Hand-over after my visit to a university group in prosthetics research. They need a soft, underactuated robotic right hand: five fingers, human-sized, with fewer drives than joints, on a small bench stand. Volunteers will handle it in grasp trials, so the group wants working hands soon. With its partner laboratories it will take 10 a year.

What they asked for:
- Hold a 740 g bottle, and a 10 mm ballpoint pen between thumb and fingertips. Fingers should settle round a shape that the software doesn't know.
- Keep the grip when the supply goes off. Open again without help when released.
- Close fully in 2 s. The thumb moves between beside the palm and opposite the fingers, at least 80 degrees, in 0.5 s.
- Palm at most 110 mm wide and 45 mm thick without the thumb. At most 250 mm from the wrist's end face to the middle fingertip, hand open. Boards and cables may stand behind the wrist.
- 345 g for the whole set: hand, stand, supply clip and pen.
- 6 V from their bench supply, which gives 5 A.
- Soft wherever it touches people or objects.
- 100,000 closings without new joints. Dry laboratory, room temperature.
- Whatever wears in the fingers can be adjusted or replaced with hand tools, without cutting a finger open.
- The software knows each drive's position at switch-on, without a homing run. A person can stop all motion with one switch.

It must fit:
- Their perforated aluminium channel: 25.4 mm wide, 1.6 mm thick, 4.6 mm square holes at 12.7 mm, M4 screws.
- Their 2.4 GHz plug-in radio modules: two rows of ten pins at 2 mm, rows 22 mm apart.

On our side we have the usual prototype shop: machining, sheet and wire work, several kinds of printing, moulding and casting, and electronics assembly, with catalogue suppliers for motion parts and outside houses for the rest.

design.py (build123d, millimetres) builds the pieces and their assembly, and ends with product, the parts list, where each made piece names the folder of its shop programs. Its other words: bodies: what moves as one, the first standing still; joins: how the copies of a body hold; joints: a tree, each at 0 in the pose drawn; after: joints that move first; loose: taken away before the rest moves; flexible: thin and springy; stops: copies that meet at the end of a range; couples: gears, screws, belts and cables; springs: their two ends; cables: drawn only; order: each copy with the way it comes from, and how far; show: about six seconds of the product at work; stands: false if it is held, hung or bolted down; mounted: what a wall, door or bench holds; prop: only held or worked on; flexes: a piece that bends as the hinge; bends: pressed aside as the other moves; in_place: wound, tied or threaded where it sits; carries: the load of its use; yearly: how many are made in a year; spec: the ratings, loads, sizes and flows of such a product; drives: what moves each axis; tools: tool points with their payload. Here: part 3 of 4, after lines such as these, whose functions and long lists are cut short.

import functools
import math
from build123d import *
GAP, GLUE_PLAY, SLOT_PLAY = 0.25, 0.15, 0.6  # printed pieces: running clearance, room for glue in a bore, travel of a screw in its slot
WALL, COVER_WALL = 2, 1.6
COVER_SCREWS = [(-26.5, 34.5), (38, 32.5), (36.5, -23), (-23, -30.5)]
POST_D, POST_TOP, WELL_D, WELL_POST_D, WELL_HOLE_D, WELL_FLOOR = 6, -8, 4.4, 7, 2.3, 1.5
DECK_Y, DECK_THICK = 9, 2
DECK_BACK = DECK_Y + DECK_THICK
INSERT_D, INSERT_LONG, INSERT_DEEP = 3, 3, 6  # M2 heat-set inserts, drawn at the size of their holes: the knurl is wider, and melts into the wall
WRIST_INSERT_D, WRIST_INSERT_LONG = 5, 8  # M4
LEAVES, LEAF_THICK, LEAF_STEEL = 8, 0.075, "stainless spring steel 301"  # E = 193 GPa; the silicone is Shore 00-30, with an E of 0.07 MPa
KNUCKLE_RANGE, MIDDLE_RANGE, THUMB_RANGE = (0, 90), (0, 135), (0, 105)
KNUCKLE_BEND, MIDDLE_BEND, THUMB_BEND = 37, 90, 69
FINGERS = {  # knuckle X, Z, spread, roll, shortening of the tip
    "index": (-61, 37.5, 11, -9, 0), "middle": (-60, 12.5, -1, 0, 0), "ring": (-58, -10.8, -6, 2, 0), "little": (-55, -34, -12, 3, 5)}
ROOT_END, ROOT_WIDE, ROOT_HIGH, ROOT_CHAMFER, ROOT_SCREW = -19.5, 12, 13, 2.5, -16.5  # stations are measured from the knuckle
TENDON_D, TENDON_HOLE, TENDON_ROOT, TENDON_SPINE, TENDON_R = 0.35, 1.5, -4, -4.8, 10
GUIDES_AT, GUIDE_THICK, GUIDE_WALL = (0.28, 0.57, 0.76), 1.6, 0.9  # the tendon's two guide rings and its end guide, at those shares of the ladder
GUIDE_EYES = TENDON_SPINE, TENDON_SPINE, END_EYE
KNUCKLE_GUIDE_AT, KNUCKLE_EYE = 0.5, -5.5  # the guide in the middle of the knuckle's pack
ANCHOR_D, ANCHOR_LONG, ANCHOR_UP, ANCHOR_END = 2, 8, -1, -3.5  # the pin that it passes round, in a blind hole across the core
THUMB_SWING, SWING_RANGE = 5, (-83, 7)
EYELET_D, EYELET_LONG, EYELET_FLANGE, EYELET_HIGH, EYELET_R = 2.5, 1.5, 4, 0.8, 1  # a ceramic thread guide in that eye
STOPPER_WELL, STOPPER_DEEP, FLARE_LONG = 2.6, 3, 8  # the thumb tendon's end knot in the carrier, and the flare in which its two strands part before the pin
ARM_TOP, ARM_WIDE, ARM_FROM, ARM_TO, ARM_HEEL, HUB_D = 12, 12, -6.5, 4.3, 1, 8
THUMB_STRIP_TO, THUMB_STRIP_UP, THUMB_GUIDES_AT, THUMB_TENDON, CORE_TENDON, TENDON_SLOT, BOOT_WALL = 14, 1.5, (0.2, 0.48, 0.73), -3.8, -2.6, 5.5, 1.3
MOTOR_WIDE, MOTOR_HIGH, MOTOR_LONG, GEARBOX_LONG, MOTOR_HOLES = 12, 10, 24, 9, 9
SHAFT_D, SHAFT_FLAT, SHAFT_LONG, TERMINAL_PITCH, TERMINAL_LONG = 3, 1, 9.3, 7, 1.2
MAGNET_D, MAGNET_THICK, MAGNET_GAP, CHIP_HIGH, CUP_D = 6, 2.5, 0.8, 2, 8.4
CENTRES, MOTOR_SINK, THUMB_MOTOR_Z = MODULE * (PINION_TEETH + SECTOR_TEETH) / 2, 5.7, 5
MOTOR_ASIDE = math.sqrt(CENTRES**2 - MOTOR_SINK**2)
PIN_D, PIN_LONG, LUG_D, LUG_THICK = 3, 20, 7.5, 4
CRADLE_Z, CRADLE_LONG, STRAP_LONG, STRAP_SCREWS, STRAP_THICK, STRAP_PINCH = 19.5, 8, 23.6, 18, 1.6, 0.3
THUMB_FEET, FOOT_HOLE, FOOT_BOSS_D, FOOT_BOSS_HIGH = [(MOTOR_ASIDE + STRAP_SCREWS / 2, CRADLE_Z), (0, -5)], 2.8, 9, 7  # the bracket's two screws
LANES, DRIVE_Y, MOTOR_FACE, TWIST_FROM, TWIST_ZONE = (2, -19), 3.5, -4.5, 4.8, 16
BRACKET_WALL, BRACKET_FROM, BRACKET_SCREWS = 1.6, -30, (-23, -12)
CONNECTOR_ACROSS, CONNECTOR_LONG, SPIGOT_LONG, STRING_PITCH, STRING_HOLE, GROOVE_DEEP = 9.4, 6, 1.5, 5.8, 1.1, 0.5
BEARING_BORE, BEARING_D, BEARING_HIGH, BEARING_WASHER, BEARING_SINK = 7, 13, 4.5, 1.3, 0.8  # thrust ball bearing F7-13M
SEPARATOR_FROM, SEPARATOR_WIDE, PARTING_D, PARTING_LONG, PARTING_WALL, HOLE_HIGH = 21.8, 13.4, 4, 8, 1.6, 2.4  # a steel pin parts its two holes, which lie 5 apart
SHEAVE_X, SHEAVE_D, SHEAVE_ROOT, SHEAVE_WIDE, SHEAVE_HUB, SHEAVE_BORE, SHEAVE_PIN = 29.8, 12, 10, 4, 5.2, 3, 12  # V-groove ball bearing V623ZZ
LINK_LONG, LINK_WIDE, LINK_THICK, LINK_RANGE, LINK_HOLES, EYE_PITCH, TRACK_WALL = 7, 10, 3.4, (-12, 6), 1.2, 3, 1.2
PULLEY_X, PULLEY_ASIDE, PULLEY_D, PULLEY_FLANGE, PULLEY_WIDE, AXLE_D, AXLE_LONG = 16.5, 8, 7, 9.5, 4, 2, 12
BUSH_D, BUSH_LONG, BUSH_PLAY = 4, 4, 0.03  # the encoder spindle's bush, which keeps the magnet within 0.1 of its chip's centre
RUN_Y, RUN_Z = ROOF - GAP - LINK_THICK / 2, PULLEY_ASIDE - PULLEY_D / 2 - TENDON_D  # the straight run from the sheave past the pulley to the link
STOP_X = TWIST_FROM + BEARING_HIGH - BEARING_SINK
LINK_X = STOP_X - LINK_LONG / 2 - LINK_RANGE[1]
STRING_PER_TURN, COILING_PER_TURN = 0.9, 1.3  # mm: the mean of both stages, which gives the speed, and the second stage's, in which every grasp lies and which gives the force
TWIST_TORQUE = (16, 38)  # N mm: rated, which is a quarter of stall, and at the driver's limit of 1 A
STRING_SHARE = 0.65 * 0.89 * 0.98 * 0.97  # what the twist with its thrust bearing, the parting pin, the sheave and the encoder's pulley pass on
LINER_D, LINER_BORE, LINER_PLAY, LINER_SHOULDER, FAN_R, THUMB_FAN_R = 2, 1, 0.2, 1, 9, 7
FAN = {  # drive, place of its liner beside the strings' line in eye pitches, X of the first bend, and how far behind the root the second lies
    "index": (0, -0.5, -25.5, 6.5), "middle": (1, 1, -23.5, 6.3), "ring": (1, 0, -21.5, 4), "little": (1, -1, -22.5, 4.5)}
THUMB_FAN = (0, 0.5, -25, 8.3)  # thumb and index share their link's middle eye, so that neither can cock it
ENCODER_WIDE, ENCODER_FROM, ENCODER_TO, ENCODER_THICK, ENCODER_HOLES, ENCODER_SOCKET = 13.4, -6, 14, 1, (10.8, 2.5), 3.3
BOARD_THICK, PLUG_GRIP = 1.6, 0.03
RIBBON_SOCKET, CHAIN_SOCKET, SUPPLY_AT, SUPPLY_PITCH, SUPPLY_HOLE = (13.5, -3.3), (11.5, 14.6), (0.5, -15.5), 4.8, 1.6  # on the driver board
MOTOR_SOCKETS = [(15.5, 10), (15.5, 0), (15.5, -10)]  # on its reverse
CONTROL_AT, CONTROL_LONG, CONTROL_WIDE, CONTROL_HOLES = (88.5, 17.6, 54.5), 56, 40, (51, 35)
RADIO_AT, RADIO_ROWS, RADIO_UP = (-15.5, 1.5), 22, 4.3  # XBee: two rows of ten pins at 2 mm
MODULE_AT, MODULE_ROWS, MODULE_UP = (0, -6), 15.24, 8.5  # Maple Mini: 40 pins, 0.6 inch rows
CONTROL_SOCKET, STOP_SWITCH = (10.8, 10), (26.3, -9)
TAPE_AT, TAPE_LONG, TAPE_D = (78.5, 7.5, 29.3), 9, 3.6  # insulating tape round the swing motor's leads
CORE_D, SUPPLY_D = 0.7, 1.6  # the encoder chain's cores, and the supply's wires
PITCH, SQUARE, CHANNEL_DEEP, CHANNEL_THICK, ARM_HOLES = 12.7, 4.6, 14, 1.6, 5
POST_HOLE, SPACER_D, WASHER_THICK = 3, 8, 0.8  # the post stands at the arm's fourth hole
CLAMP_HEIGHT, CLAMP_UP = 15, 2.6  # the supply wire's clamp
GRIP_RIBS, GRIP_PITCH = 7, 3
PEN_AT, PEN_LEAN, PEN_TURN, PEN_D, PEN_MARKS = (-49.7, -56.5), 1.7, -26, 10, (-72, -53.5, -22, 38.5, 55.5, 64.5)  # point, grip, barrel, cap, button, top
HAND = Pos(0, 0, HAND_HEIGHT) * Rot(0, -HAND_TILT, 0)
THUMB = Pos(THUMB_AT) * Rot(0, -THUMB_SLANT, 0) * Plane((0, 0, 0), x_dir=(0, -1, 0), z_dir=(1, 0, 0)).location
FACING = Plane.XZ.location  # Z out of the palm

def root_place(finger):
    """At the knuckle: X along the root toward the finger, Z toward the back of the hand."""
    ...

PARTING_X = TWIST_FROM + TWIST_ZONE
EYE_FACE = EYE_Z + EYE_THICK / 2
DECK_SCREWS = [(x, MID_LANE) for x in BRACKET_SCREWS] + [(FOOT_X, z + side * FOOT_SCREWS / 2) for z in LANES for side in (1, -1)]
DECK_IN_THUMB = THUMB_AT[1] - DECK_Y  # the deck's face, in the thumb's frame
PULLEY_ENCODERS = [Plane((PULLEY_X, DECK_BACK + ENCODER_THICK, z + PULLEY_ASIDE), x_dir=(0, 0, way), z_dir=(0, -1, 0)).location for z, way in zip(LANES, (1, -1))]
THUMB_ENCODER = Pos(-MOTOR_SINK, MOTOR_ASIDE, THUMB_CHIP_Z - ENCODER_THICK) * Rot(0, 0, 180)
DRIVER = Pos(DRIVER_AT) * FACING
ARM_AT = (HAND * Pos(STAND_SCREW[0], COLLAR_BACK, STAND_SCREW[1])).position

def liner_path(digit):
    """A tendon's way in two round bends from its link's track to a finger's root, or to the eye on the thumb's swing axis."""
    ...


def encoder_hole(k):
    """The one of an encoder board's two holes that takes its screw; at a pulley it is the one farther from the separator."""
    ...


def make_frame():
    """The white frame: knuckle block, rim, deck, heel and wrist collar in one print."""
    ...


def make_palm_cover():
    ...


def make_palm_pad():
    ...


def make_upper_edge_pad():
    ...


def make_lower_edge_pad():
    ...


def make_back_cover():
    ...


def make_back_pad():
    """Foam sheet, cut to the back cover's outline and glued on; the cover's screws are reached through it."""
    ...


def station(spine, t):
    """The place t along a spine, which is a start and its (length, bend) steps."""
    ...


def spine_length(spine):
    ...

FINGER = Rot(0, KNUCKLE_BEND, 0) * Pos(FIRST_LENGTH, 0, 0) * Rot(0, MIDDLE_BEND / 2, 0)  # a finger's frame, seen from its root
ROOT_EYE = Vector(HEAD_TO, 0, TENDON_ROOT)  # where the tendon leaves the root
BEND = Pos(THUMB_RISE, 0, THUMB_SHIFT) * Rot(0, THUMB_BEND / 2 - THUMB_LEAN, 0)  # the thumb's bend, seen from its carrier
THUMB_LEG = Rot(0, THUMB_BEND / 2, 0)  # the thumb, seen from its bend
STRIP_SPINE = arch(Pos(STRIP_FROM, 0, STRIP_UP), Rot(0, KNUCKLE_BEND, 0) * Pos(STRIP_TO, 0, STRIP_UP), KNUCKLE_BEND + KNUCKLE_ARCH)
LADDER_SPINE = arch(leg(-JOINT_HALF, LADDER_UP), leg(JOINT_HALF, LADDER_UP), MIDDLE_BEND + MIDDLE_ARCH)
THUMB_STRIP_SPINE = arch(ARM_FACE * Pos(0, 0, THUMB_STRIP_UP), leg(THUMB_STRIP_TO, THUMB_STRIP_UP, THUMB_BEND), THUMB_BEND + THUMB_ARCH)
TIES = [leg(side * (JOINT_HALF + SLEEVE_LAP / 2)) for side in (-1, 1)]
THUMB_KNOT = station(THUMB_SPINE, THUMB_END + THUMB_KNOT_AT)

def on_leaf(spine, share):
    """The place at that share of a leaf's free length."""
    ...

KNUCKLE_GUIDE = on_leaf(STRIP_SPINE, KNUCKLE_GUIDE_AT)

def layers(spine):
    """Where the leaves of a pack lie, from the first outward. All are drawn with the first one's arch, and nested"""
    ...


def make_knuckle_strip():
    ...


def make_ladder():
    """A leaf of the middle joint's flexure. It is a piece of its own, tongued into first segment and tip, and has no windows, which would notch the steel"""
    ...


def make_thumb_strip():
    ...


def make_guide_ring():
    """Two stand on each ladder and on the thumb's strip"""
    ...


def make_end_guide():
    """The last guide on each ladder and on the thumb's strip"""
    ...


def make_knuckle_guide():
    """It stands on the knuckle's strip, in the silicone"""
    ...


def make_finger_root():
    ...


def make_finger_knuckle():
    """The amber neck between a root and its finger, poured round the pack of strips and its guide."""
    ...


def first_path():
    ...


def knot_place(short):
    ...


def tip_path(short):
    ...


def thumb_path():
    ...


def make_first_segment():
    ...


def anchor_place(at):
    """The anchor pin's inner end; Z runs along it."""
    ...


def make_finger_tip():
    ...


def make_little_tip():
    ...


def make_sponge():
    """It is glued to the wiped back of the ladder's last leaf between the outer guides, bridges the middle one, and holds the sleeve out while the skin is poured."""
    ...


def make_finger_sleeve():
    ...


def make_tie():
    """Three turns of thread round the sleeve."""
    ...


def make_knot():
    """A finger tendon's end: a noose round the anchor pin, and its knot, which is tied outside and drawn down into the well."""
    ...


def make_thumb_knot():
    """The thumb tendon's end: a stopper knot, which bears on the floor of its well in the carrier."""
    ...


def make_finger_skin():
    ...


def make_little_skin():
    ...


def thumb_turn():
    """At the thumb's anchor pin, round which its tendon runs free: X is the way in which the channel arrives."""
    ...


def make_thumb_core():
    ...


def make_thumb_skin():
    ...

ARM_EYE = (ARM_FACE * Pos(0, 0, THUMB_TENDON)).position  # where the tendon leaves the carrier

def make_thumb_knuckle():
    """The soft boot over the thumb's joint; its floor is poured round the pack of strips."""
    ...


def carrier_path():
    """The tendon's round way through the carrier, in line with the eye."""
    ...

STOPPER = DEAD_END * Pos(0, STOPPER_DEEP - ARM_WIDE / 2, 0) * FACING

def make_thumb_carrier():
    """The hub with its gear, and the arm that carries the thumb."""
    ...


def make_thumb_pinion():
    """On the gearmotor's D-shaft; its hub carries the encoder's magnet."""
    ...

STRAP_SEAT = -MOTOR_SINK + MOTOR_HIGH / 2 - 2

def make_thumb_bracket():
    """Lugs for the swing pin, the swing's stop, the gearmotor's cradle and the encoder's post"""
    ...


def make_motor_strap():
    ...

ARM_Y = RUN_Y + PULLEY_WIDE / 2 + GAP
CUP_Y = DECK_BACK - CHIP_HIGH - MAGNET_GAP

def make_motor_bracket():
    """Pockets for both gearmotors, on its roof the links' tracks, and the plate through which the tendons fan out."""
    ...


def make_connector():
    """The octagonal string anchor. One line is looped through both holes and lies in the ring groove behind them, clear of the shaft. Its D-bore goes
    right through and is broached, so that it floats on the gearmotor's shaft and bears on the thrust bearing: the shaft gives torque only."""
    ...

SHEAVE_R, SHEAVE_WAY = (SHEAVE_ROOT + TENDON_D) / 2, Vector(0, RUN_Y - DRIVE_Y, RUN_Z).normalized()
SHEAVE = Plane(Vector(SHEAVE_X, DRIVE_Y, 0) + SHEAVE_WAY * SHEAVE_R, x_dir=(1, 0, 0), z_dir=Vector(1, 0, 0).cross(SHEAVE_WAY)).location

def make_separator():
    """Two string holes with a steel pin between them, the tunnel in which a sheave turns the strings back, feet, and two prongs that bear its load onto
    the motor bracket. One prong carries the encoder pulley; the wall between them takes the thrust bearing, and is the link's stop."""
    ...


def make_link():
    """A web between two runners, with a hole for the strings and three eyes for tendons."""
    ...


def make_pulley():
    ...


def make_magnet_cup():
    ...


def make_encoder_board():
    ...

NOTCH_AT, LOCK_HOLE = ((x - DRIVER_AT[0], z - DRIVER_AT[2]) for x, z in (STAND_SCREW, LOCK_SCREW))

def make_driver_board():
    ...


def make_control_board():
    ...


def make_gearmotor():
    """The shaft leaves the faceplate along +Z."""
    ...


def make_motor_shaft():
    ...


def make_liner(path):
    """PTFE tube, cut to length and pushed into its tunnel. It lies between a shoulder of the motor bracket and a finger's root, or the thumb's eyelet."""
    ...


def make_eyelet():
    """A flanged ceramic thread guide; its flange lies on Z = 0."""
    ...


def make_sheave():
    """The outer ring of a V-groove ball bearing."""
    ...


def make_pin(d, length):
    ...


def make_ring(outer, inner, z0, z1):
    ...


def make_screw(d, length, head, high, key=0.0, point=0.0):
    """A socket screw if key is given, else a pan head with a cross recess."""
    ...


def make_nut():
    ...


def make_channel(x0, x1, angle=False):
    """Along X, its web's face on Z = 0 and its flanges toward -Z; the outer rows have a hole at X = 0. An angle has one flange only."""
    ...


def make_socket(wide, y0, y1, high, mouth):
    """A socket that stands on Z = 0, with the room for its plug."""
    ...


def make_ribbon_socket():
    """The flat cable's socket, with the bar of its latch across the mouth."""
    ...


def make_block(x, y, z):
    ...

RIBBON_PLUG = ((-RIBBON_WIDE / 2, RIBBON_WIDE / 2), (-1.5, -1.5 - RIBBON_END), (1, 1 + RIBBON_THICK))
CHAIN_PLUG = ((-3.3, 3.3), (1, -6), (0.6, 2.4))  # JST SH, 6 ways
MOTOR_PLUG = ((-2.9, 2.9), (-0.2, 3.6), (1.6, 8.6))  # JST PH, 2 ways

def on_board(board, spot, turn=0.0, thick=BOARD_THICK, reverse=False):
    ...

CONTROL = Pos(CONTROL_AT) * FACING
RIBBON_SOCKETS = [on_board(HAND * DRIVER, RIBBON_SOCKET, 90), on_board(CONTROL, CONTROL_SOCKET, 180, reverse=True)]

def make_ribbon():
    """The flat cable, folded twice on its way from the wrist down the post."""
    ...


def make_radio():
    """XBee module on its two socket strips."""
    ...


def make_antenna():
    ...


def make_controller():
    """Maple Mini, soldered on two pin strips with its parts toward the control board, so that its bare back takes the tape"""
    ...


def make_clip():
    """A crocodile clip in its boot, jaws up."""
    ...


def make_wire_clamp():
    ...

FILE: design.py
def make_pen_part(k):
    """Nose, grip, barrel, cap with its clip, and button of a ballpoint pen."""
    z0, z1, r = PEN_MARKS[k], PEN_MARKS[k + 1], PEN_D / 2
    ends, waist = [(1, 4), (4.4, r), (r, r), (r, 4.4), (3.7, 3.5)][k], (3, 4.9, r, 4.9, 3.6)[k]
    with BuildPart() as part:
        with BuildSketch(Plane.XZ):
            with BuildLine():
                Spline((ends[0], z0), (waist, (z0 + z1) / 2), (ends[1], z1))
                Polyline((ends[1], z1), (0, z1), (0, z0), (ends[0], z0))
            make_face()
            if k == 1:
                with Locations(*((r, z1 - GRIP_PITCH * (n + 2)) for n in range(GRIP_RIBS))):
                    Circle(0.6, mode=Mode.SUBTRACT)
        revolve(axis=Axis.Z)
        if k == 3:
            with BuildSketch(Plane.XZ):
                Polygon((-3, z1 - 1), (-7.4, z1 - 3), (-9.2, z0), (-8.8, z0 - 14), (-7, z0 - 24), (-5.2, z0 - 25), (-5.2, z0 - 21), (-6.8, z0 - 14), (-7, z0), (-6.2, z1 - 7), (-3, z1 - 7), align=None)
            extrude(amount=2, both=True)
        if k == 4:
            fillet(part.edges().sort_by(Axis.Z)[-1], 2)
    return part.part


# ================================================================ Where the copies stand
ROOTS = [HAND * root_place(finger) for finger in FINGERS]
DIGITS = [at * FINGER for at in ROOTS]
GUIDES = [on_leaf(LADDER_SPINE, share) for share in GUIDES_AT]
SWING = HAND * THUMB
CARRIER = SWING * Rot(0, 0, THUMB_SWING)

THUMB_DIGIT = CARRIER * BEND * THUMB_LEG
THUMB_GUIDES = [CARRIER * BEND * on_leaf(THUMB_STRIP_SPINE, share) for share in THUMB_GUIDES_AT]
WELLS = [*(at * knot_place(row[4]) for at, row in zip(DIGITS, FINGERS.values())), THUMB_DIGIT * THUMB_KNOT]
KNOTS = [at * Pos(0, 0, ANCHOR_UP) for at in WELLS[:4]]
DRIVES = [HAND * Pos(0, 0, z) for z in LANES]
ALONG_X = Plane((0, 0, 0), x_dir=(0, 0, 1), z_dir=(1, 0, 0)).location  # Z along the hand, Y out of the palm
BACKWARD = Rot(-90, 0, 0)  # Z toward the back of the hand
MOTORS = [at * Pos(MOTOR_FACE, DRIVE_Y, 0) * ALONG_X for at in DRIVES]
THUMB_MOTOR = SWING * Pos(-MOTOR_SINK, MOTOR_ASIDE, THUMB_MOTOR_Z) * Plane((0, 0, 0), x_dir=(0, 1, 0), z_dir=(0, 0, -1)).location
CONNECTORS = [at * Pos(0, 0, TWIST_FROM - MOTOR_FACE - CONNECTOR_LONG) for at in MOTORS]
PINION = SWING * Pos(-MOTOR_SINK, MOTOR_ASIDE, 0)
PULLEYS = [at * Pos(PULLEY_X, RUN_Y, PULLEY_ASIDE) * FACING for at in DRIVES]
SHEAVES = [at * SHEAVE for at in DRIVES]
CUPS = [at * Pos(PULLEY_X, CUP_Y, PULLEY_ASIDE) * FACING for at in DRIVES]
ENCODERS = [HAND * at for at in PULLEY_ENCODERS] + [SWING * THUMB_ENCODER]
BEARINGS = [at * Pos(0, 0, CONNECTOR_LONG) for at in CONNECTORS]
CHAIN_SOCKETS = [  # each encoder's way out, the driver board's socket, each encoder's way in; the last stays empty
    *(on_board(at, (0, ENCODER_SOCKET), 180, reverse=True) for at in ENCODERS), on_board(HAND * DRIVER, CHAIN_SOCKET, 180),
    *(on_board(at, (0, -ENCODER_SOCKET), reverse=True) for at in ENCODERS)]
MOTOR_PLUGS = [on_board(HAND * DRIVER, spot, -90, reverse=True) for spot in MOTOR_SOCKETS]
SUPPLY = on_board(HAND * DRIVER, SUPPLY_AT, reverse=True)
ARM = Pos(ARM_AT + Vector(0, 0, -PITCH / 2)) * FACING
POST = ARM * Pos(POST_HOLE * PITCH, 0, -CHANNEL_THICK - PITCH) * Rot(0, 0, 90)
STAND_BOLTS = [ARM * Pos((POST_HOLE + side / 2) * PITCH, 0, 0) for side in (-1, 1)]
CONTROLLER = on_board(CONTROL, MODULE_AT, reverse=True)
TAPE_THICK = POST.position.Y - CONTROL_AT[1] - MODULE_UP - BOARD_THICK
WIRE_TAPE = HAND * Pos(TAPE_AT) * ALONG_X
CLIP = Pos(85, -3, 54) * Rot(0, -4, 0)
CLAMP = POST * Pos(CLAMP_HEIGHT - POST.position.Z, 0, 0)
PEN = HAND * Pos(*PEN_AT, 0) * Rot(0, -PEN_LEAN, PEN_TURN)
TAPPERS = [  # where each 2.2 mm thread-forming screw bears
    *(at * Pos(ROOT_SCREW, 0, ROOT_HIGH / 2 + WALL) for at in ROOTS),
    *(HAND * Pos(x, DECK_BACK, z) * BACKWARD for x, z in DECK_SCREWS),
    *(at * Pos(*encoder_hole(k), 0) * Rot(180, 0, 0) for k, at in enumerate(ENCODERS)),
    *(SWING * Pos(STRAP_SEAT + WALL, MOTOR_ASIDE + side * STRAP_SCREWS / 2, CRADLE_Z) * Rot(0, 90, 0) for side in (1, -1)),
    *(SWING * Pos(DECK_IN_THUMB - DECK_THICK, y, z) * Rot(0, -90, 0) for y, z in THUMB_FEET),
    on_board(HAND * DRIVER, LOCK_HOLE, reverse=True)]
POST_ENDS = [HAND * Pos(x, y, z) * way for y, way in ((POST_TOP, FACING), (DECK_BACK, BACKWARD)) for x, z in COVER_SCREWS]

if __name__ == "__main__":
    root, strip, segment, ladder, tip, skin = make_finger_root(), make_knuckle_strip(), make_first_segment(), make_ladder(), make_finger_tip(), make_finger_skin()
    knuckle, guide, end_guide, knuckle_guide, thumb_strip = make_finger_knuckle(), make_guide_ring(), make_end_guide(), make_knuckle_guide(), make_thumb_strip()
    sponge, sleeve, tie, anchor_pin, knot = make_sponge(), make_finger_sleeve(), make_tie(), make_pin(ANCHOR_D, ANCHOR_LONG), make_knot()
    motor, shaft, connector, separator, link, pulley, cup = make_gearmotor(), make_motor_shaft(), make_connector(), make_separator(), make_link(), make_pulley(), make_magnet_cup()
    encoder, magnet, axle, parting_pin = make_encoder_board(), make_pin(MAGNET_D, MAGNET_THICK), make_pin(AXLE_D, AXLE_LONG), make_pin(PARTING_D, PARTING_LONG)
    sheave, sheave_hub, sheave_pin = make_sheave(), make_ring(SHEAVE_HUB, SHEAVE_BORE, -SHEAVE_WIDE / 2, SHEAVE_WIDE / 2), make_pin(SHEAVE_BORE, SHEAVE_PIN)
    race, bearing = make_ring(BEARING_D - 0.2, BEARING_BORE, 0, BEARING_WASHER), make_ring(BEARING_D, BEARING_BORE + 0.2, BEARING_WASHER, BEARING_HIGH)
    bush = make_ring(BUSH_D, AXLE_D + BUSH_PLAY, 0, BUSH_LONG)
    tapper, cover_screw, motor_screw = make_screw(2.2, 6.5, 4.2, 1.8, point=1.8), make_screw(2, 6, 3.8, 2, 1.5), make_screw(1.6, 3, 3.2, 1.3)
    insert, bolt, nut = make_ring(INSERT_D, 2, -INSERT_LONG, 0), make_screw(4, 20, 7, 4, 3), make_nut()
    washer, spacer = make_ring(9, 4.3, 0, WASHER_THICK), make_ring(SPACER_D, 4.3, 0, PITCH)
    ribbon_socket, ribbon_end = make_ribbon_socket(), make_block(*RIBBON_PLUG)
    chain_socket, chain_plug = make_socket(8, 1.7, -2.6, 2.9, CHAIN_PLUG), make_block(*CHAIN_PLUG)
    motor_socket, motor_plug = make_socket(8, -0.8, 4.2, 6.6, MOTOR_PLUG), make_block(*MOTOR_PLUG)
    assembly = Compound(children=[
        HAND * make_frame(),  # Frame-1
        HAND * make_palm_cover(),  # Palm cover-1
        HAND * make_palm_pad(),  # Palm pad-1
        HAND * make_upper_edge_pad(),  # Upper edge pad-1
        HAND * make_lower_edge_pad(),  # Lower edge pad-1
        HAND * make_back_cover(),  # Back cover-1
        HAND * make_back_pad(),  # Back pad-1
        *[at * root for at in ROOTS],  # Finger root
        *[at * layer * strip for layer in layers(STRIP_SPINE) for at in ROOTS],  # Knuckle strip
        *[at * KNUCKLE_GUIDE * knuckle_guide for at in ROOTS],  # Knuckle guide
        *[at * knuckle for at in ROOTS],  # Finger knuckle
        *[at * segment for at in DIGITS],  # First segment
        *[at * layer * ladder for layer in layers(LADDER_SPINE) for at in DIGITS],  # Ladder
        *[at * spot * guide for at in DIGITS for spot in GUIDES[:2]],  # Guide ring
        THUMB_GUIDES[0] * guide,  # Guide ring-9
        THUMB_GUIDES[1] * guide,  # Guide ring-10
        *[at * GUIDES[2] * end_guide for at in DIGITS],  # End guide
        THUMB_GUIDES[2] * end_guide,  # End guide-5
        *[at * tip for at in DIGITS[:3]],  # Finger tip
        DIGITS[3] * make_little_tip(),  # Little tip-1
        *[anchor_place(at) * anchor_pin for at in WELLS],  # Anchor pin
        *[at * knot for at in KNOTS],  # Knot
        *[at * sponge for at in DIGITS],  # Sponge
        *[at * sleeve for at in DIGITS],  # Finger sleeve
        *[at * spot * tie for at in DIGITS for spot in TIES],  # Tie
        *[at * skin for at in DIGITS[:3]],  # Finger skin
        DIGITS[3] * make_little_skin(),  # Little skin-1
        THUMB_DIGIT * make_thumb_core(),  # Thumb core-1
        *[CARRIER * BEND * layer * thumb_strip for layer in layers(THUMB_STRIP_SPINE)],  # Thumb strip
        THUMB_DIGIT * make_thumb_skin(),  # Thumb skin-1
        CARRIER * BEND * make_thumb_knuckle(),  # Thumb knuckle-1
        CARRIER * make_thumb_carrier(),  # Thumb carrier-1
        CARRIER * STOPPER * make_thumb_knot(),  # Thumb knot-1
        SWING * make_thumb_bracket(),  # Thumb bracket-1
        SWING * Pos(0, 0, ARM_FROM - GAP - LUG_THICK) * make_pin(PIN_D, PIN_LONG),  # Swing pin-1
        THUMB_MOTOR * motor,  # Swing motor-1
        THUMB_MOTOR * shaft,  # Swing shaft-1
        PINION * make_thumb_pinion(),  # Thumb pinion-1
        PINION * Pos(0, 0, CRADLE_Z) * make_motor_strap(),  # Motor strap-1
        HAND * make_motor_bracket(),  # Motor bracket-1
        *[at * motor for at in MOTORS],  # String motor
        *[at * shaft for at in MOTORS],  # String shaft
        *[at * connector for at in CONNECTORS],  # Connector
        *[at * race for at in BEARINGS],  # Thrust race
        *[at * bearing for at in BEARINGS],  # Thrust bearing
        *[at * Pos(side * MOTOR_HOLES / 2, 0, BRACKET_WALL) * motor_screw for at in MOTORS for side in (1, -1)],  # Motor screw
        *[at * separator for at in DRIVES],  # Separator
        *[at * Pos(PARTING_X, DECK_Y, 0) * FACING * parting_pin for at in DRIVES],  # Parting pin
        *[at * sheave for at in SHEAVES],  # Sheave
        *[at * sheave_hub for at in SHEAVES],  # Sheave hub
        *[at * Pos(0, 0, -SHEAVE_PIN / 2) * sheave_pin for at in SHEAVES],  # Sheave pin
        HAND * make_liner(liner_path("index")),  # Index liner-1
        HAND * make_liner(liner_path("middle")),  # Middle liner-1
        HAND * make_liner(liner_path("ring")),  # Ring liner-1
        HAND * make_liner(liner_path("little")),  # Little liner-1
        HAND * make_liner(liner_path("thumb")),  # Thumb liner-1
        SWING * Pos(0, 0, EYE_FACE) * make_eyelet(),  # Eyelet-1
        *[at * Pos(LINK_X, RUN_Y, RUN_Z) * link for at in DRIVES],  # Link
        *[at * Pos(PULLEY_X, ARM_Y, PULLEY_ASIDE) * BACKWARD * bush for at in DRIVES],  # Bush
        *[at * pulley for at in PULLEYS],  # Pulley
        *[at * Pos(0, 0, MAGNET_THICK) * axle for at in CUPS],  # Axle
        *[at * cup for at in CUPS],  # Magnet cup
        *[at * magnet for at in CUPS],  # Magnet
        PINION * Pos(0, 0, THUMB_MOTOR_Z - SHAFT_LONG - MAGNET_THICK) * magnet,  # Magnet-3
        *[at * encoder for at in ENCODERS],  # Encoder board
        *[at * chain_socket for at in CHAIN_SOCKETS],  # Chain socket
        *[at * chain_plug for at in CHAIN_SOCKETS[:-1]],  # Chain plug
        *[at * tapper for at in TAPPERS],  # Screw
        *[at * insert for at in POST_ENDS],  # Insert
        *[at * Pos(0, 0, WELL_FLOOR) * cover_screw for at in POST_ENDS],  # Cover screw
        HAND * DRIVER * make_driver_board(),  # Driver board-1
        Pos(ARM_AT) * BACKWARD * make_ring(WRIST_INSERT_D, 4, -WRIST_INSERT_LONG, 0),  # Wrist insert-1
        *[at * motor_socket for at in MOTOR_PLUGS],  # Motor socket
        *[at * motor_plug for at in MOTOR_PLUGS],  # Motor plug
        WIRE_TAPE * make_ring(TAPE_D, TAPE_D - 0.8, 0, TAPE_LONG),  # Wire tape-1
        *[at * ribbon_socket for at in RIBBON_SOCKETS],  # Ribbon socket
        *[at * ribbon_end for at in RIBBON_SOCKETS],  # Ribbon end
        make_ribbon(),  # Ribbon-1
        CONTROL * make_control_board(),  # Control board-1
        on_board(CONTROL, RADIO_AT) * make_radio(),  # Radio-1
        on_board(CONTROL, RADIO_AT) * make_antenna(),  # Antenna-1
        on_board(CONTROL, RADIO_AT) * Pos(7, -5.5, RADIO_UP + 1) * make_ring(3.4, 1.4, 0, 1.3),  # Antenna socket-1
        on_board(CONTROL, STOP_SWITCH) * make_block((-1.5, 1.5), (-4.8, 4.8), (0, 4)),  # Stop switch-1
        CONTROLLER * make_controller(),  # Controller-1
        CONTROLLER * Pos(CONTROLLER.position.X - POST.position.X, 0, MODULE_UP + BOARD_THICK) * make_block((-11, 11), (-8, 8), (0, TAPE_THICK)),  # Tape-1
        ARM * make_channel(-PITCH / 2, (ARM_HOLES - 0.5) * PITCH),  # Stand arm-1
        POST * make_channel(-POST.position.Z, 0.7 * PITCH, angle=True),  # Stand post-1
        *[at * Pos(0, 0, -CHANNEL_THICK - PITCH) * spacer for at in STAND_BOLTS],  # Spacer
        *[at * Pos(0, 0, -2 * CHANNEL_THICK - PITCH) * Rot(180, 0, 0) * bolt for at in STAND_BOLTS],  # Stand bolt
        *[at * nut for at in STAND_BOLTS],  # Nut
        Pos(ARM_AT + Vector(0, CHANNEL_THICK, 0)) * BACKWARD * washer,  # Washer-1
        Pos(ARM_AT + Vector(0, CHANNEL_THICK + WASHER_THICK, 0)) * BACKWARD * make_screw(4, 10, 7, 4, 3),  # Wrist screw-1
        CLIP * make_clip(),  # Supply clip-1
        CLAMP * make_wire_clamp(),  # Wire clamp-1
        PEN * make_pen_part(0),  # Pen nose-1
        PEN * make_pen_part(1),  # Pen grip-1
        PEN * make_pen_part(2),  # Pen barrel-1
        PEN * make_pen_part(3),  # Pen cap-1
        PEN * make_pen_part(4),  # Pen button-1
    ])


# ================================================================ The product
def copies(name, *numbers):
    return [f"{name}-{k}" for k in numbers]


def point(at, *xyz):
    return [round(v, 3) for v in (at * Pos(*xyz)).position]


def way(at, *xyz):
    return [round(v, 5) for v in ((at * Pos(*xyz)).position - at.position).normalized()]


def put(names, at, *xyz, travel=40):
    return {"put": names, "from": way(at, *xyz), "travel": travel}


def cable(d, finish, *stops):
    """Through (body, point) stops; a third item fixes the direction there."""
    spots = [Vector(stop[1]) for stop in stops]
    steps = [(b - a).normalized() for a, b in zip(spots, spots[1:])]
    ways = [(a + b).normalized() for a, b in zip(steps[:1] + steps, steps + steps[-1:])]
    return {"d": d, "finish": finish, "through": [[stop[0], list(stop[1]), stop[2] if len(stop) > 2 else [round(v, 4) for v in w]] for stop, w in zip(stops, ways)]}


def fixed(*spots, at=HAND):
    return [("palm", point(at, *spot)) for spot in spots]


NAMES = list(FINGERS)
SKINS, TIPS = [*copies("Finger skin", 1, 2, 3), "Little skin-1"], [*copies("Finger tip", 1, 2, 3), "Little tip-1"]
PULLS, LANE_OF = ("index pull", "finger pull"), [row[0] for row in FAN.values()]
LINERS = [f"{digit.title()} liner-1" for digit in (*FAN, "thumb")]
PEN_PARTS = ["Pen nose-1", "Pen grip-1", "Pen barrel-1", "Pen cap-1", "Pen button-1"]
WHITE, FLESH, AMBER, GREEN, BRAID, BRASS = "#e9e7e2 plastic", "#d69a68 plastic", "#d2b666 plastic", "#42541f plastic", "#33483a plastic", "brass"
LINE = f"braided polyethylene line {TENDON_D}, 321 N"
THRUST_BEARING = f"thrust ball bearing F7-13M, {BEARING_BORE} x {BEARING_D} x {BEARING_HIGH}"
SHEAVE_BEARING = f"V-groove ball bearing V623ZZ, {SHEAVE_BORE} x {SHEAVE_D} x {SHEAVE_WIDE}"
STRING_MOTOR, SWING_MOTOR = "micro metal DC gear motor 30:1, 6 V, 1.6 A stall, 1000 rpm", "micro metal DC gear motor 298:1, 6 V, 1.6 A stall, 100 rpm"
FLAT_CABLE, RADIO, BALLPOINT = "flat flexible cable, 20 ways at 1 mm", "XBee 2.4 GHz radio module 3.3 V", "ballpoint pen"
MOTOR_THREADS = [{"male": False, "d": 1.6, "pitch": 0.35, "from": [s * MOTOR_HOLES / 2, 0, 0], "to": [s * MOTOR_HOLES / 2, 0, -2.5]} for s in (1, -1)]


def made(name, material="PA12", finish=WHITE, **more):
    return {name: {"folder": name.lower().replace(" ", "_"), "material": material, "finish": finish, **more}}


def hinge(at, spine):
    """A flexure's joint turns about the middle of its bow."""
    return {"at": point(at * on_leaf(spine, 0.5)), "axis": way(at, 0, 1, 0)}


def through(body, at, path, shift=(0, 0, 0), steps=2):
    """A cable's stops along a channel."""
    spots = [(path @ 0, path % 0)]
    for edge in path.order_edges():
        spots += [(edge @ (k / steps), edge % (k / steps)) for k in range(1 if edge.geom_type == GeomType.CIRCLE else steps, steps + 1)]
    return [(body, point(at, *(p + Vector(shift))), way(at, *t)) for k, (p, t) in enumerate(spots) if not k or (p - spots[k - 1][0]).length > 0.5]


def half_turn(body, at, r, z):
    """A cable's stops round the +X half of a pin or sheave on Z, from -Y to +Y."""
    return [(body, point(at, r * math.sin(a), -r * math.cos(a), z), way(at, math.cos(a), math.sin(a), 0)) for a in (k * math.pi / 4 for k in range(5))]


def strings(lane):
    """A drive's two strings: connector, twisting zone, one each side of the parting pin, half round the sheave, once round the pulley, link."""
    at, pull, r, beside = DRIVES[lane], PULLS[lane], PULLEY_ASIDE - RUN_Z, (PARTING_D + TENDON_D) / 2
    turn = [(f"{pull} pulley", point(at, PULLEY_X - r * math.sin(a), RUN_Y - 0.4 + a / 8, PULLEY_ASIDE - r * math.cos(a))) for a in (k * math.pi / 3 for k in range(7))]
    back = lambda side: [(f"{pull} sheave" if k == 2 else "palm", *stop[1:]) for k, stop in enumerate(half_turn("palm", SHEAVES[lane], SHEAVE_R, side * 0.2))]
    return [cable(TENDON_D, BRAID,
                  *((f"{pull} shaft", point(CONNECTORS[lane], side * STRING_PITCH / 2, 0, z), way(at, 1, 0, 0)) for z in (0, CONNECTOR_LONG + SPIGOT_LONG + 0.3)),
                  *fixed(*((TWIST_FROM + 5 + k * 1.3, DRIVE_Y + side * 0.22 * math.sin(k * math.pi / 2), side * 0.22 * math.cos(k * math.pi / 2)) for k in range(7)), at=at),
                  *fixed(*((PARTING_X + beside * math.sin(a), DRIVE_Y, -side * beside * math.cos(a)) for a in map(math.radians, (-45, -15, 15))), at=at),
                  *back(side),
                  *(("palm", spot) for _, spot in turn[:3]), turn[3], *(("palm", spot) for _, spot in turn[4:]),
                  *fixed((STOP_X + BEARING_SINK, RUN_Y, RUN_Z), at=at),
                  *((f"{pull} link", point(at, LINK_X + LINK_LONG / 2 + x, RUN_Y, RUN_Z), way(at, -1, 0, 0)) for x in (0.5, 0))) for side in (1, -1)]


def tendon_start(digit):
    """From the link's eye through the liner."""
    lane, place, *_ = FAN.get(digit, THUMB_FAN)
    return [*((f"{PULLS[lane]} link", point(DRIVES[lane], LINK_X - LINK_LONG / 2 - x, RUN_Y, RUN_Z + EYE_PITCH * math.trunc(place)), way(HAND, -1, 0, 0)) for x in (0, 0.5)),
            *through("palm", HAND, liner_path(digit))]


def short_of_pin(stops, knot):
    """A finger's tendon ends at its noose round the anchor pin."""
    return [*stops[:-1], (stops[-1][0], point(knot, -ANCHOR_D / 2 - TENDON_D, 0, -0.3), stops[-1][2])]


def taut(*runs):
    """Runs of stops, with a straight span from each to the next."""
    stops = list(runs[0])
    for run in runs[1:]:
        (first, a, _), (second, b, _) = stops[-1], run[0]
        span = Vector(b) - Vector(a)
        stops += [(body, point(Pos(Vector(a) + span * f)), way(Location(), *span)) for body, f in ((first, 0.1), (second, 0.9))] + list(run)
    return stops


def finger_tendon(k):
    name, at = NAMES[k], DIGITS[k]
    root = [*tendon_start(name), ("palm", point(ROOTS[k], *ROOT_EYE), way(ROOTS[k], 1, 0, 0))]
    knuckle = [("palm", point(ROOTS[k] * KNUCKLE_GUIDE, 0, 0, KNUCKLE_EYE), way(ROOTS[k] * KNUCKLE_GUIDE, 1, 0, 0))]
    rings = [[(f"{name} {body}", point(at * spot, 0, 0, eye), way(at * spot, 1, 0, 0))] for body, spot, eye in zip(("first", "end", "end"), GUIDES, GUIDE_EYES)]
    return cable(TENDON_D, BRAID, *taut(root, knuckle, through(f"{name} first", at, first_path()), *rings, short_of_pin(through(f"{name} end", at, tip_path(FINGERS[name][4])), KNOTS[k])))


def thumb_tendon():
    """One line, which crosses the bend twice and so suits the thumb's travel to the index's: out to the anchor pin, half a turn round it, on which it slides,
    and back to its knot in the carrier."""
    turn = THUMB_DIGIT * thumb_turn()
    core = lambda side: [*through("thumb", THUMB_DIGIT, thumb_path(), (0, side * 0.2, 0))[:-1], ("thumb", point(turn, -FLARE_LONG, side * 0.2, -side * 0.3), way(turn, 1, 0, 0))]
    back = [(body, spot, [-v for v in heading]) for body, spot, heading in reversed(core(-1))]
    arm = through("thumb carrier", CARRIER, carrier_path(), (0, 0.2, 0))
    dead = [("thumb carrier", point(CARRIER * BEND, *(ARM_EYE - Vector(0, 0.2, 0))), [-v for v in arm[-1][2]]),
            *(("thumb carrier", point(CARRIER * STOPPER, 0, 0, z), way(CARRIER * STOPPER, 0, 0, 1)) for z in (-1.5, 0))]
    eye = ("palm", point(SWING, 0.3, 0, EYE_FACE), way(SWING, 0.3, 0, 1))
    rings = lambda side: [[(body, point(spot, 0, side * 0.2, z), way(spot, side, 0, 0))] for body, spot, z in zip(("thumb carrier", "thumb", "thumb"), THUMB_GUIDES, GUIDE_EYES)][::side]
    return cable(TENDON_D, BRAID, *taut([*tendon_start("thumb"), eye], arm, *rings(1), [*core(1), *half_turn("thumb", turn * FACING, (ANCHOR_D + TENDON_D) / 2, 0), *back], *rings(-1), dead))


def motor_leads(k):
    """A gearmotor's red and black lead: through the deck, along the back to the collar, out of the wrist and round to the board's reverse."""
    motor, leads = [*MOTORS, THUMB_MOTOR][k], []
    for side, finish in ((1, "red plastic"), (-1, "black plastic")):
        lane, y = (2.2, -2.2, 0)[k] + 0.55 * side, 12.6 + 0.6 * side
        z = (LANES[k] + side * TERMINAL_PITCH / 2) if k < 2 else 21 - 1.5 * side
        inside = [(BRACKET_FROM - 1.4, 7.5, z), (BRACKET_FROM + 1, 12.4, z * 0.9), (-23.5, 14.4, z * 0.55), (-16, 13.6, lane), (5, 13.2, lane), (22, 13.2, lane), (33, 13.2, lane + 1), (40, 10, 10 + lane)] if k < 2 else [(36 + 0.8 * side, -4.4, z + 3.5 - side), (39, -1.5, z - 1), (42, 4, z - 3)]
        top = 19.5 + 1.3 * k
        taped = [Vector(TAPE_AT) + Vector(x, 0, 0) for x in (-0.6, 0.6, TAPE_LONG - 0.6, TAPE_LONG + 0.6)]
        loop = [[(76, 2, 17), (80, 5, 13), (86, 10, 11)], [(77, 5, 17), (84, 9, 13), (90, 13, 8)], [(74.5, 6, 24), (75.5, 7, 27.8), *taped, (90.5, 8.5, 27.8), (91.5, 10, 24), (92, 14, 12)]][k]
        leads.append(cable(1, finish, ("palm", point(motor, side * TERMINAL_PITCH / 2, 0, -MOTOR_LONG - TERMINAL_LONG), way(motor, 0, 0, -1) if k < 2 else way(HAND, 0, -1, -1)),
                           *fixed(*inside, (50, 2 + 2.4 * k + 0.6 * side, 16.5 + k), (60, 1 + 2.4 * k + 0.6 * side, top), (71, 1 + 2.4 * k + 0.6 * side, top), *((x + 0.5 * side, y + 0.6 * side, z - 0.5 * side) for x, y, z in loop)),
                           ("palm", point(MOTOR_PLUGS[k], side, 5.5, 13 + 0.4 * k)), ("palm", point(MOTOR_PLUGS[k], side, 1.7, MOTOR_PLUG[2][1]), way(MOTOR_PLUGS[k], 0, 0, -1))))
    return leads

def chain_lead(start, end, *stops):
    """A six-core lead between two plugs of the encoder chain, pin 1 to pin 1; a stop gives its place and the way across it."""
    places = [(HAND * Pos(stop[:3])).position for stop in stops]
    widths = [Vector(way(HAND, *stop[3:])) for stop in stops]
    for k, i in ((start, 0), (end, len(stops) + 1)):
        places.insert(i, Vector(point(CHAIN_SOCKETS[k], 0, CHAIN_PLUG[1][1], 1.5)))
        widths.insert(i, Vector(way(CHAIN_SOCKETS[k], 1, 0, 0)))
    for i in range(1, len(widths)):
        widths[i] *= math.copysign(1, widths[i].dot(widths[i - 1]))
    ways = [[way(CHAIN_SOCKETS[start], 0, -1, 0)], *([] for _ in stops), [way(CHAIN_SOCKETS[end], 0, 1, 0)]]
    return [cable(CORE_D, "white plastic", *(("palm", point(Pos(p + w * CORE_D * (c - 2.5))), *fix) for p, w, fix in zip(places, widths, ways))) for c in range(6)]


def supply_end(side):
    """The supply's wires are soldered through the driver board from its reverse."""
    x = side * SUPPLY_PITCH / 2
    return [("palm", point(SUPPLY, x, 0, 0), way(SUPPLY, 0, 0, 1)), ("palm", point(SUPPLY, x, -6, 6), way(SUPPLY, 0, -1, 0))]


def anchor_step(k):
    return put([f"Anchor pin-{k + 1}"], WELLS[k], 0, 1, 0, travel=15)


def guides_of(n):
    """The guides on a finger's ladder, or (5) on the thumb's strip, from the palm outward."""
    return [*copies("Guide ring", 2 * n - 1, 2 * n), f"End guide-{n}"]


def pack(name, n=1, packs=len(FINGERS)):
    """The leaves of the nth of so many packs, from the first outward."""
    return copies(name, *range(n, packs * LEAVES + 1, packs))


def pack_steps(leaves, digit, spine):
    """Each leaf is laid on the back of the one before."""
    return [{"put": leaves[:1]}, *(put([leaf], digit * on_leaf(spine, 0.5), 0, 0, 1) for leaf in leaves[1:])]


def pack_springs(leaves, digit, spine, *bodies):
    """A pack's sliding leaves, each from its tip in one body to its tip in the other."""
    tips = station(spine, 0), station(spine, spine_length(spine))
    return [{"copy": leaf, **{end: [body, point(digit * layer * at)] for end, body, at in zip(("from", "to"), bodies, tips)}} for leaf, layer in zip(leaves[1:], layers(spine)[1:])]


def guide_step(name, digit, spine, share, end):
    """A guide is slid on over its leaf's first (0) or last (1) end."""
    (long, bend), at = spine[1][1], digit * on_leaf(spine, end)
    return {**put([name], at, end - 0.5, 0, 0, travel=15),
            "turn": {"at": point(at, 0, 0, -long / math.radians(bend)), "axis": way(at, 0, 1, 0), "angle": (end - share) * bend}}


def finger_steps(k):
    n, at = k + 1, DIGITS[k]
    return [{"group": f"knuckle {n}", "steps": [
                *pack_steps(pack("Knuckle strip", n), ROOTS[k], STRIP_SPINE), guide_step(f"Knuckle guide-{n}", ROOTS[k], STRIP_SPINE, KNUCKLE_GUIDE_AT, 1),
                put([f"Finger knuckle-{n}"], at, 0, 1, 0)]},
            {"group": NAMES[k], "steps": [
                *pack_steps(pack("Ladder", n), at, LADDER_SPINE), *(guide_step(name, at, LADDER_SPINE, share, 1) for name, share in zip(guides_of(n), GUIDES_AT)), put([f"Sponge-{n}"], at, 0, 0, 1),
                put([f"First segment-{n}"], at * on_leaf(LADDER_SPINE, 0), -1, 0, 0), put([TIPS[k]], at * on_leaf(LADDER_SPINE, 1), 1, 0, 0),
                {"put": [f"Finger sleeve-{n}"], "in_place": "threaded"}, {"put": copies("Tie", 2 * k + 1, 2 * k + 2), "in_place": "tied"},
                anchor_step(k), {"put": [SKINS[k]], "in_place": "poured"},
                put([f"@knuckle {n}"], ROOTS[k] * on_leaf(STRIP_SPINE, 1), -1, 0, 0), put([f"Finger root-{n}"], ROOTS[k] * on_leaf(STRIP_SPINE, 0), -1, 0, 0)]}]


def separator_steps(k):
    n = k + 1
    return [{"group": f"spindle {n}", "steps": [{"put": [f"Magnet cup-{n}"]}, put([f"Axle-{n}"], HAND, 0, -1, 0), put([f"Magnet-{n}"], HAND, 0, 1, 0)]},
            {"group": f"separator {n}", "steps": [
                {"put": [f"Separator-{n}"]}, put([f"Parting pin-{n}"], HAND, 0, 1, 0), put([f"Sheave-{n}", f"Sheave hub-{n}"], SHEAVES[k], 0, 1, 0), put([f"Sheave pin-{n}"], SHEAVES[k], 0, 0, 1),
                put([f"Thrust race-{n}", f"Thrust bearing-{n}"], HAND, -1, 0, 0), put([f"Bush-{n}"], HAND, 0, -1, 0)]}]


def encoder_steps(k):
    """Its leads are plugged in on the bench."""
    n = k + 1
    return {"group": f"encoder {n}", "steps": [{"put": [f"Encoder board-{n}"]}, put(copies("Chain socket", n, n + 4), CHAIN_SOCKETS[k], 0, 0, 1),
                                               *(put([f"Chain plug-{m}"], CHAIN_SOCKETS[m - 1], 0, -1, 0, travel=4) for m in (n, n + 4) if m < len(CHAIN_SOCKETS))]}


def screw_steps(*numbers):
    return [put([f"Screw-{n}"], TAPPERS[n - 1], 0, 0, 1, travel=25) for n in numbers]


THUMB_PACK = pack("Thumb strip", packs=1)
OPEN, SHUT = LINK_RANGE
ASIDE, KEY_GRASP = SWING_RANGE[0] - THUMB_SWING, -60  # the thumb's swing
TWIST_RATIO, PULLEY_RATIO, SHEAVE_RATIO = 360 / STRING_PER_TURN, 360 / math.pi / (PULLEY_D + TENDON_D), 180 / math.pi / SHEAVE_R  # degrees for each mm of a link
PULL_RATED, PULL_PEAK = (int(torque * 2 * math.pi * STRING_SHARE / COILING_PER_TURN) for torque in TWIST_TORQUE)  # N at a link
GRASP_DEEP = 30  # the middle of a grasp, under the middle finger's bend
COVER_LIFT = 12.5  # the palm cover slides under the thumb at this height, then drops onto its posts
product = {
    "name": "UC SoftHand",
    "yearly": 10,
    "pieces": {
        **made("Frame"), **made("Palm cover"), **made("Back cover"),
        **made("Palm pad", "rubber", AMBER), **made("Upper edge pad", "rubber", AMBER), **made("Lower edge pad", "rubber", AMBER),
        **made("Back pad", "foam", "#d2b666 foam"),
        **{name: piece for leaf in ("Knuckle strip", "Ladder", "Thumb strip") for name, piece in made(leaf, LEAF_STEEL, "stainless steel", flexible=True).items()},
        **made("Finger knuckle", "silicone", "#c9974f plastic"), **made("Guide ring"), **made("End guide"), **made("Knuckle guide"),
        **made("Finger skin", "silicone", FLESH), **made("Little skin", "silicone", FLESH), **made("Thumb skin", "silicone", FLESH),  # Shore 00-30
        **made("Thumb knuckle", "silicone", "#d5a874 plastic"), **made("Finger sleeve", "silicone", FLESH), **made("Sponge", "foam", "#d69a68 foam"),
        **made("Finger root"), **made("First segment"), **made("Finger tip"), **made("Little tip"), **made("Thumb core"),
        **made("Thumb carrier"), **made("Thumb pinion"), **made("Thumb bracket"), **made("Motor strap"),
        **made("Motor bracket"), **made("Connector"), **made("Separator"), **made("Link"), **made("Pulley"), **made("Magnet cup"),
        **made("Encoder board", "FR4", GREEN), **made("Driver board", "FR4", GREEN), **made("Control board", "FR4", GREEN),
        **{name: {"bought": LINE, "material": "HDPE", "finish": BRAID, "flexible": True} for name in ("Tie", "Knot")},
        "Thumb knot": {"bought": LINE, "material": "HDPE", "finish": BRAID},
        **{name[:-2]: {"bought": f"PTFE tube {LINER_D} x {LINER_BORE} for the {name[:-8].lower()} line", "material": "PTFE", "finish": "white plastic", "flexible": True} for name in LINERS},
        "Eyelet": {"bought": f"ceramic thread guide eyelet, bore {LINER_BORE}, shank {EYELET_D}, flange {EYELET_FLANGE}", "material": "ceramic", "finish": WHITE, "grams": 0.06},
        "Sheave": {"bought": SHEAVE_BEARING, "material": "steel", "grams": 1.8}, "Sheave hub": {"bought": SHEAVE_BEARING, "material": "steel", "grams": 0.5},
        "Parting pin": {"bought": f"ISO2338 {PARTING_D}x{PARTING_LONG}"}, "Sheave pin": {"bought": f"ISO2338 {SHEAVE_BORE}x{SHEAVE_PIN}"},  # h8: it slips through the hub, which two bosses locate
        "Thrust race": {"bought": THRUST_BEARING, "material": "steel", "grams": 0.8}, "Thrust bearing": {"bought": THRUST_BEARING, "material": "steel", "grams": 1.4},
        "Bush": {"bought": f"sintered bronze bush {AXLE_D} x {BUSH_D} x {BUSH_LONG}", "material": "sintered bronze", "finish": BRASS},
        "String motor": {"bought": STRING_MOTOR, "material": "steel", "finish": BRASS, "grams": 9, "threads": MOTOR_THREADS},
        "String shaft": {"bought": STRING_MOTOR, "material": "steel", "grams": 0.7},
        "Swing motor": {"bought": SWING_MOTOR, "material": "steel", "finish": "#6b5a2e paint", "grams": 9.5, "threads": MOTOR_THREADS},
        "Swing shaft": {"bought": SWING_MOTOR, "material": "steel", "grams": 0.7},
        "Magnet": {"bought": "MAGNET 6x2.5"},  # magnetised across its diameter
        "Swing pin": {"bought": f"ISO2338 {PIN_D}x{PIN_LONG}"}, "Axle": {"bought": f"ISO2338 {AXLE_D}x{AXLE_LONG}"}, "Anchor pin": {"bought": f"ISO2338 {ANCHOR_D}x{ANCHOR_LONG}"},
        "Screw": {"bought": "TAPPING 2.2x6.5"}, "Cover screw": {"bought": "ISO4762 M2x6", "finish": BRASS}, "Insert": {"bought": f"INSERT M2x{INSERT_LONG}"}, "Motor screw": {"bought": "ISO7045 M1.6x3"},
        "Wrist insert": {"bought": f"INSERT M4x{WRIST_INSERT_LONG}"},
        "Wrist screw": {"bought": "ISO4762 M4x10", "finish": "blackened steel"}, "Stand bolt": {"bought": "ISO4762 M4x20", "finish": "blackened steel"},
        "Nut": {"bought": "ISO4032 M4"}, "Washer": {"bought": "ISO7089 M4"},
        "Spacer": {"bought": "nylon spacer 8 x 4.3 x 12.7", "material": "PA6", "finish": "black plastic"},
        "Stand arm": {"bought": "perforated C-channel 1x2x1, cut to 5 holes", "material": "aluminium 5052-H32", "finish": "#8c8e90 paint"},
        "Stand post": {"bought": "perforated angle 2x1, cut to 158", "material": "aluminium 5052-H32", "finish": "#8c8e90 paint"},
        "Tape": {"bought": "double-sided foam tape 22 x 16", "material": "foam", "finish": "white foam"},
        "Chain socket": {"bought": "JST SH socket, 6 ways", "finish": WHITE}, "Chain plug": {"bought": "JST SH plug, 6 ways", "finish": "#d9a916 plastic"},
        "Motor socket": {"bought": "JST PH socket, 2 ways, 2 A", "finish": WHITE}, "Motor plug": {"bought": "JST PH plug, 2 ways, 2 A", "finish": WHITE},
        "Ribbon socket": {"bought": "ZIF clamp socket for flat cable, 20 ways at 1 mm", "finish": "#8d7a58 plastic"},
        "Ribbon": {"bought": FLAT_CABLE, "material": "PET", "finish": "#dcdcde plastic", "flexible": True}, "Ribbon end": {"bought": FLAT_CABLE, "material": "PET", "finish": "#1668c4 plastic", "flexible": True},
        "Radio": {"bought": RADIO, "finish": "#161f33 plastic", "grams": 3.5}, "Antenna": {"bought": RADIO, "finish": "#3a78c2 plastic", "grams": 0.3},
        "Antenna socket": {"bought": RADIO, "finish": BRASS, "grams": 0.05},
        "Stop switch": {"bought": "DIP slide switch, 1 pole", "finish": "#a8201c plastic"},
        "Wire tape": {"bought": f"insulating tape, {TAPE_LONG} wide", "material": "PVC", "finish": "#77787a plastic", "flexible": True},
        "Controller": {"bought": "Maple Mini STM32F103 controller module 3.3 V", "finish": "#a8201c plastic", "grams": 7},
        "Supply clip": {"bought": "crocodile clip with insulating boot", "finish": "#e4e2e0 plastic", "grams": 4},
        "Wire clamp": {"bought": "self-adhesive cable clamp for 1.6 wire", "material": "PA6", "finish": WHITE},
        **{name[:-2]: {"bought": BALLPOINT, "finish": finish, "grams": grams, "prop": True}
           for name, finish, grams in zip(PEN_PARTS, ("#c4c6cc plastic", "#222f8c plastic", "#0f4fb4 plastic", "#b4bdd2 plastic", "#0f5ac4 plastic"), (0.8, 2.5, 4, 1.2, 0.5))},
    },
    "bodies": {
        "palm": ["Frame-1"],
        **{f"{name} first": [f"First segment-{k + 1}", SKINS[k], f"Tie-{2 * k + 1}", f"Guide ring-{2 * k + 1}"] for k, name in enumerate(NAMES)},
        **{f"{name} end": [TIPS[k], f"Tie-{2 * k + 2}", f"Guide ring-{2 * k + 2}", *pack("Ladder", k + 1), *(f"{piece}-{k + 1}" for piece in ("End guide", "Anchor pin", "Knot", "Sponge", "Finger sleeve"))] for k, name in enumerate(NAMES)},
        "thumb carrier": ["Thumb carrier-1", *THUMB_PACK, "Guide ring-9", "Thumb knuckle-1", "Thumb knot-1"],
        "thumb": ["Thumb core-1", "Anchor pin-5", "Thumb skin-1", "Guide ring-10", "End guide-5"],
        "pinion": ["Swing shaft-1", "Thumb pinion-1", "Magnet-3"],
        **{f"{pull} shaft": [f"{name}-{k + 1}" for name in ("String shaft", "Connector", "Thrust race")] for k, pull in enumerate(PULLS)},
        **{f"{pull} link": [f"Link-{k + 1}"] for k, pull in enumerate(PULLS)},
        **{f"{pull} pulley": [f"{name}-{k + 1}" for name in ("Pulley", "Axle", "Magnet cup", "Magnet")] for k, pull in enumerate(PULLS)},
        **{f"{pull} sheave": [f"Sheave-{k + 1}"] for k, pull in enumerate(PULLS)},
        "pen": PEN_PARTS,
    },
    "joins": [
        ["Palm pad-1", "Palm cover-1", "overmould"], ["Upper edge pad-1", "Frame-1", "glue"], ["Lower edge pad-1", "Frame-1", "glue"], ["Back pad-1", "Back cover-1", "glue"],
        *(join for k in range(4) for n in [k + 1] for join in (
            [f"Knuckle strip-{n}", f"Finger root-{n}", "glue"], [f"Knuckle strip-{n}", f"First segment-{n}", "glue"], [SKINS[k], f"First segment-{n}", "overmould"],
            [f"Ladder-{n}", f"First segment-{n}", "glue"], [f"Ladder-{n}", TIPS[k], "glue"], [f"Sponge-{n}", pack("Ladder", n)[-1], "glue"], [f"Tie-{2 * n}", f"Finger sleeve-{n}", "tie"],
            [f"Finger knuckle-{n}", f"Knuckle strip-{n}", "overmould"], [f"Knuckle guide-{n}", f"Knuckle strip-{n}", "glue"], *([ring, f"Ladder-{n}", "glue"] for ring in guides_of(n)))),
        ["Thumb strip-1", "Thumb carrier-1", "glue"], ["Thumb strip-1", "Thumb core-1", "glue"], ["Thumb skin-1", "Thumb core-1", "overmould"],
        *([ring, "Thumb strip-1", "glue"] for ring in guides_of(5)), ["Thumb knuckle-1", "Thumb strip-1", "overmould"],  # fresh silicone bonds each knuckle's rim to its skin
        *([f"Anchor pin-{n}", core, "glue"] for n, core in enumerate([*TIPS, "Thumb core-1"], 1)), *([f"Knot-{n}", f"Anchor pin-{n}", "linked"] for n in (1, 2, 3, 4)),
        ["Eyelet-1", "Frame-1", "glue"],
        ["Swing pin-1", "Thumb bracket-1", "glue"], ["Thumb pinion-1", "Swing shaft-1", "glue"], ["Magnet-3", "Thumb pinion-1", "glue"],
        *([f"{a}-{n}", f"{b}-{n}", "glue"] for n in (1, 2) for a, b in (("Magnet", "Magnet cup"), ("Axle", "Magnet cup"), ("Axle", "Pulley"))),
        # Printed seats are too rough for a fit, so the bearings' washers, the bushes and the pins are bedded in glue
        *([f"{a}-{n}", f"{b}-{n}", "glue"] for n in (1, 2) for a, b in (("Thrust race", "Connector"), ("Thrust bearing", "Separator"), ("Bush", "Separator"), ("Parting pin", "Separator"), ("Sheave pin", "Separator"))),
        # The knurled inserts are melted in
        *([insert, "Frame-1", "press"] for insert in [*copies("Insert", *range(1, 9)), "Wrist insert-1"]),
        *([socket, f"Encoder board-{n}", "solder"] for n in (1, 2, 3) for socket in copies("Chain socket", n, n + 4)),
        *([name, "Driver board-1", "solder"] for name in ("Chain socket-4", "Ribbon socket-1", *copies("Motor socket", 1, 2, 3))),
        *([name, "Control board-1", "solder"] for name in ("Ribbon socket-2", "Radio-1", "Controller-1", "Stop switch-1")),  # the radio plugs into soldered strips
        *([f"{kind} plug-{n}", f"{kind} socket-{n}", "press"] for kind, count in (("Chain", 6), ("Motor", 3)) for n in range(1, count + 1)),  # they unplug by hand
        *([f"Ribbon end-{n}", f"Ribbon socket-{n}", "clamp"] for n in (1, 2)), ["Tape-1", "Controller-1", "glue"], ["Tape-1", "Stand post-1", "glue"],
        ["Wire clamp-1", "Stand post-1", "glue"],
    ],
    "joints": [
        {"name": "thumb swing", "type": "hinge", "on": "palm", "moves": "thumb carrier", "at": point(SWING), "axis": way(SWING, 0, 0, 1), "range": [a - THUMB_SWING for a in SWING_RANGE]},
        {"name": "thumb bend", "type": "hinge", "on": "thumb carrier", "moves": "thumb", **hinge(CARRIER * BEND, THUMB_STRIP_SPINE), "range": [a - THUMB_BEND for a in THUMB_RANGE], "flexes": "Thumb strip-1"},
        {"name": "swing motor", "type": "hinge", "on": "palm", "moves": "pinion", "at": point(PINION), "axis": way(SWING, 0, 0, 1)},
        *(joint for k, name in enumerate(NAMES) for joint in (
            {"name": f"{name} knuckle", "type": "hinge", "on": "palm", "moves": f"{name} first", **hinge(ROOTS[k], STRIP_SPINE),
             "range": [a - KNUCKLE_BEND for a in KNUCKLE_RANGE], "flexes": f"Knuckle strip-{k + 1}"},
            {"name": f"{name} middle joint", "type": "hinge", "on": f"{name} first", "moves": f"{name} end", **hinge(DIGITS[k], LADDER_SPINE),
             "range": [a - MIDDLE_BEND for a in MIDDLE_RANGE], "flexes": f"Ladder-{k + 1}"})),
        *(joint for k, pull in enumerate(PULLS) for joint in (
            {"name": pull, "type": "slide", "on": "palm", "moves": f"{pull} link", "at": point(DRIVES[k], LINK_X, RUN_Y, RUN_Z), "axis": way(HAND, 1, 0, 0), "range": LINK_RANGE,
             **({} if k else {"after": {"thumb swing": KEY_GRASP}})},  # the empty hand's stroke ends where thumb and index meet: early in the pinch, late in the key grasp
            {"name": f"{pull} motor", "type": "hinge", "on": "palm", "moves": f"{pull} shaft", "at": point(MOTORS[k]), "axis": way(HAND, 1, 0, 0), "range": [a * TWIST_RATIO for a in LINK_RANGE]},
            {"name": f"{pull} return", "type": "hinge", "on": "palm", "moves": f"{pull} sheave", "at": point(SHEAVES[k]), "axis": way(SHEAVES[k], 0, 0, -1), "range": [a * SHEAVE_RATIO for a in LINK_RANGE]},
            {"name": f"{pull} encoder", "type": "hinge", "on": "palm", "moves": f"{pull} pulley", "at": point(PULLEYS[k]), "axis": way(HAND, 0, -1, 0), "range": [a * PULLEY_RATIO for a in LINK_RANGE]})),
        {"name": "pen", "type": "slide", "on": "palm", "moves": "pen", "at": point(PEN), "axis": way(PEN, 0, 0, 1), "range": [0, 150], "loose": True},  # a person draws it out of the loosened grasp
    ],
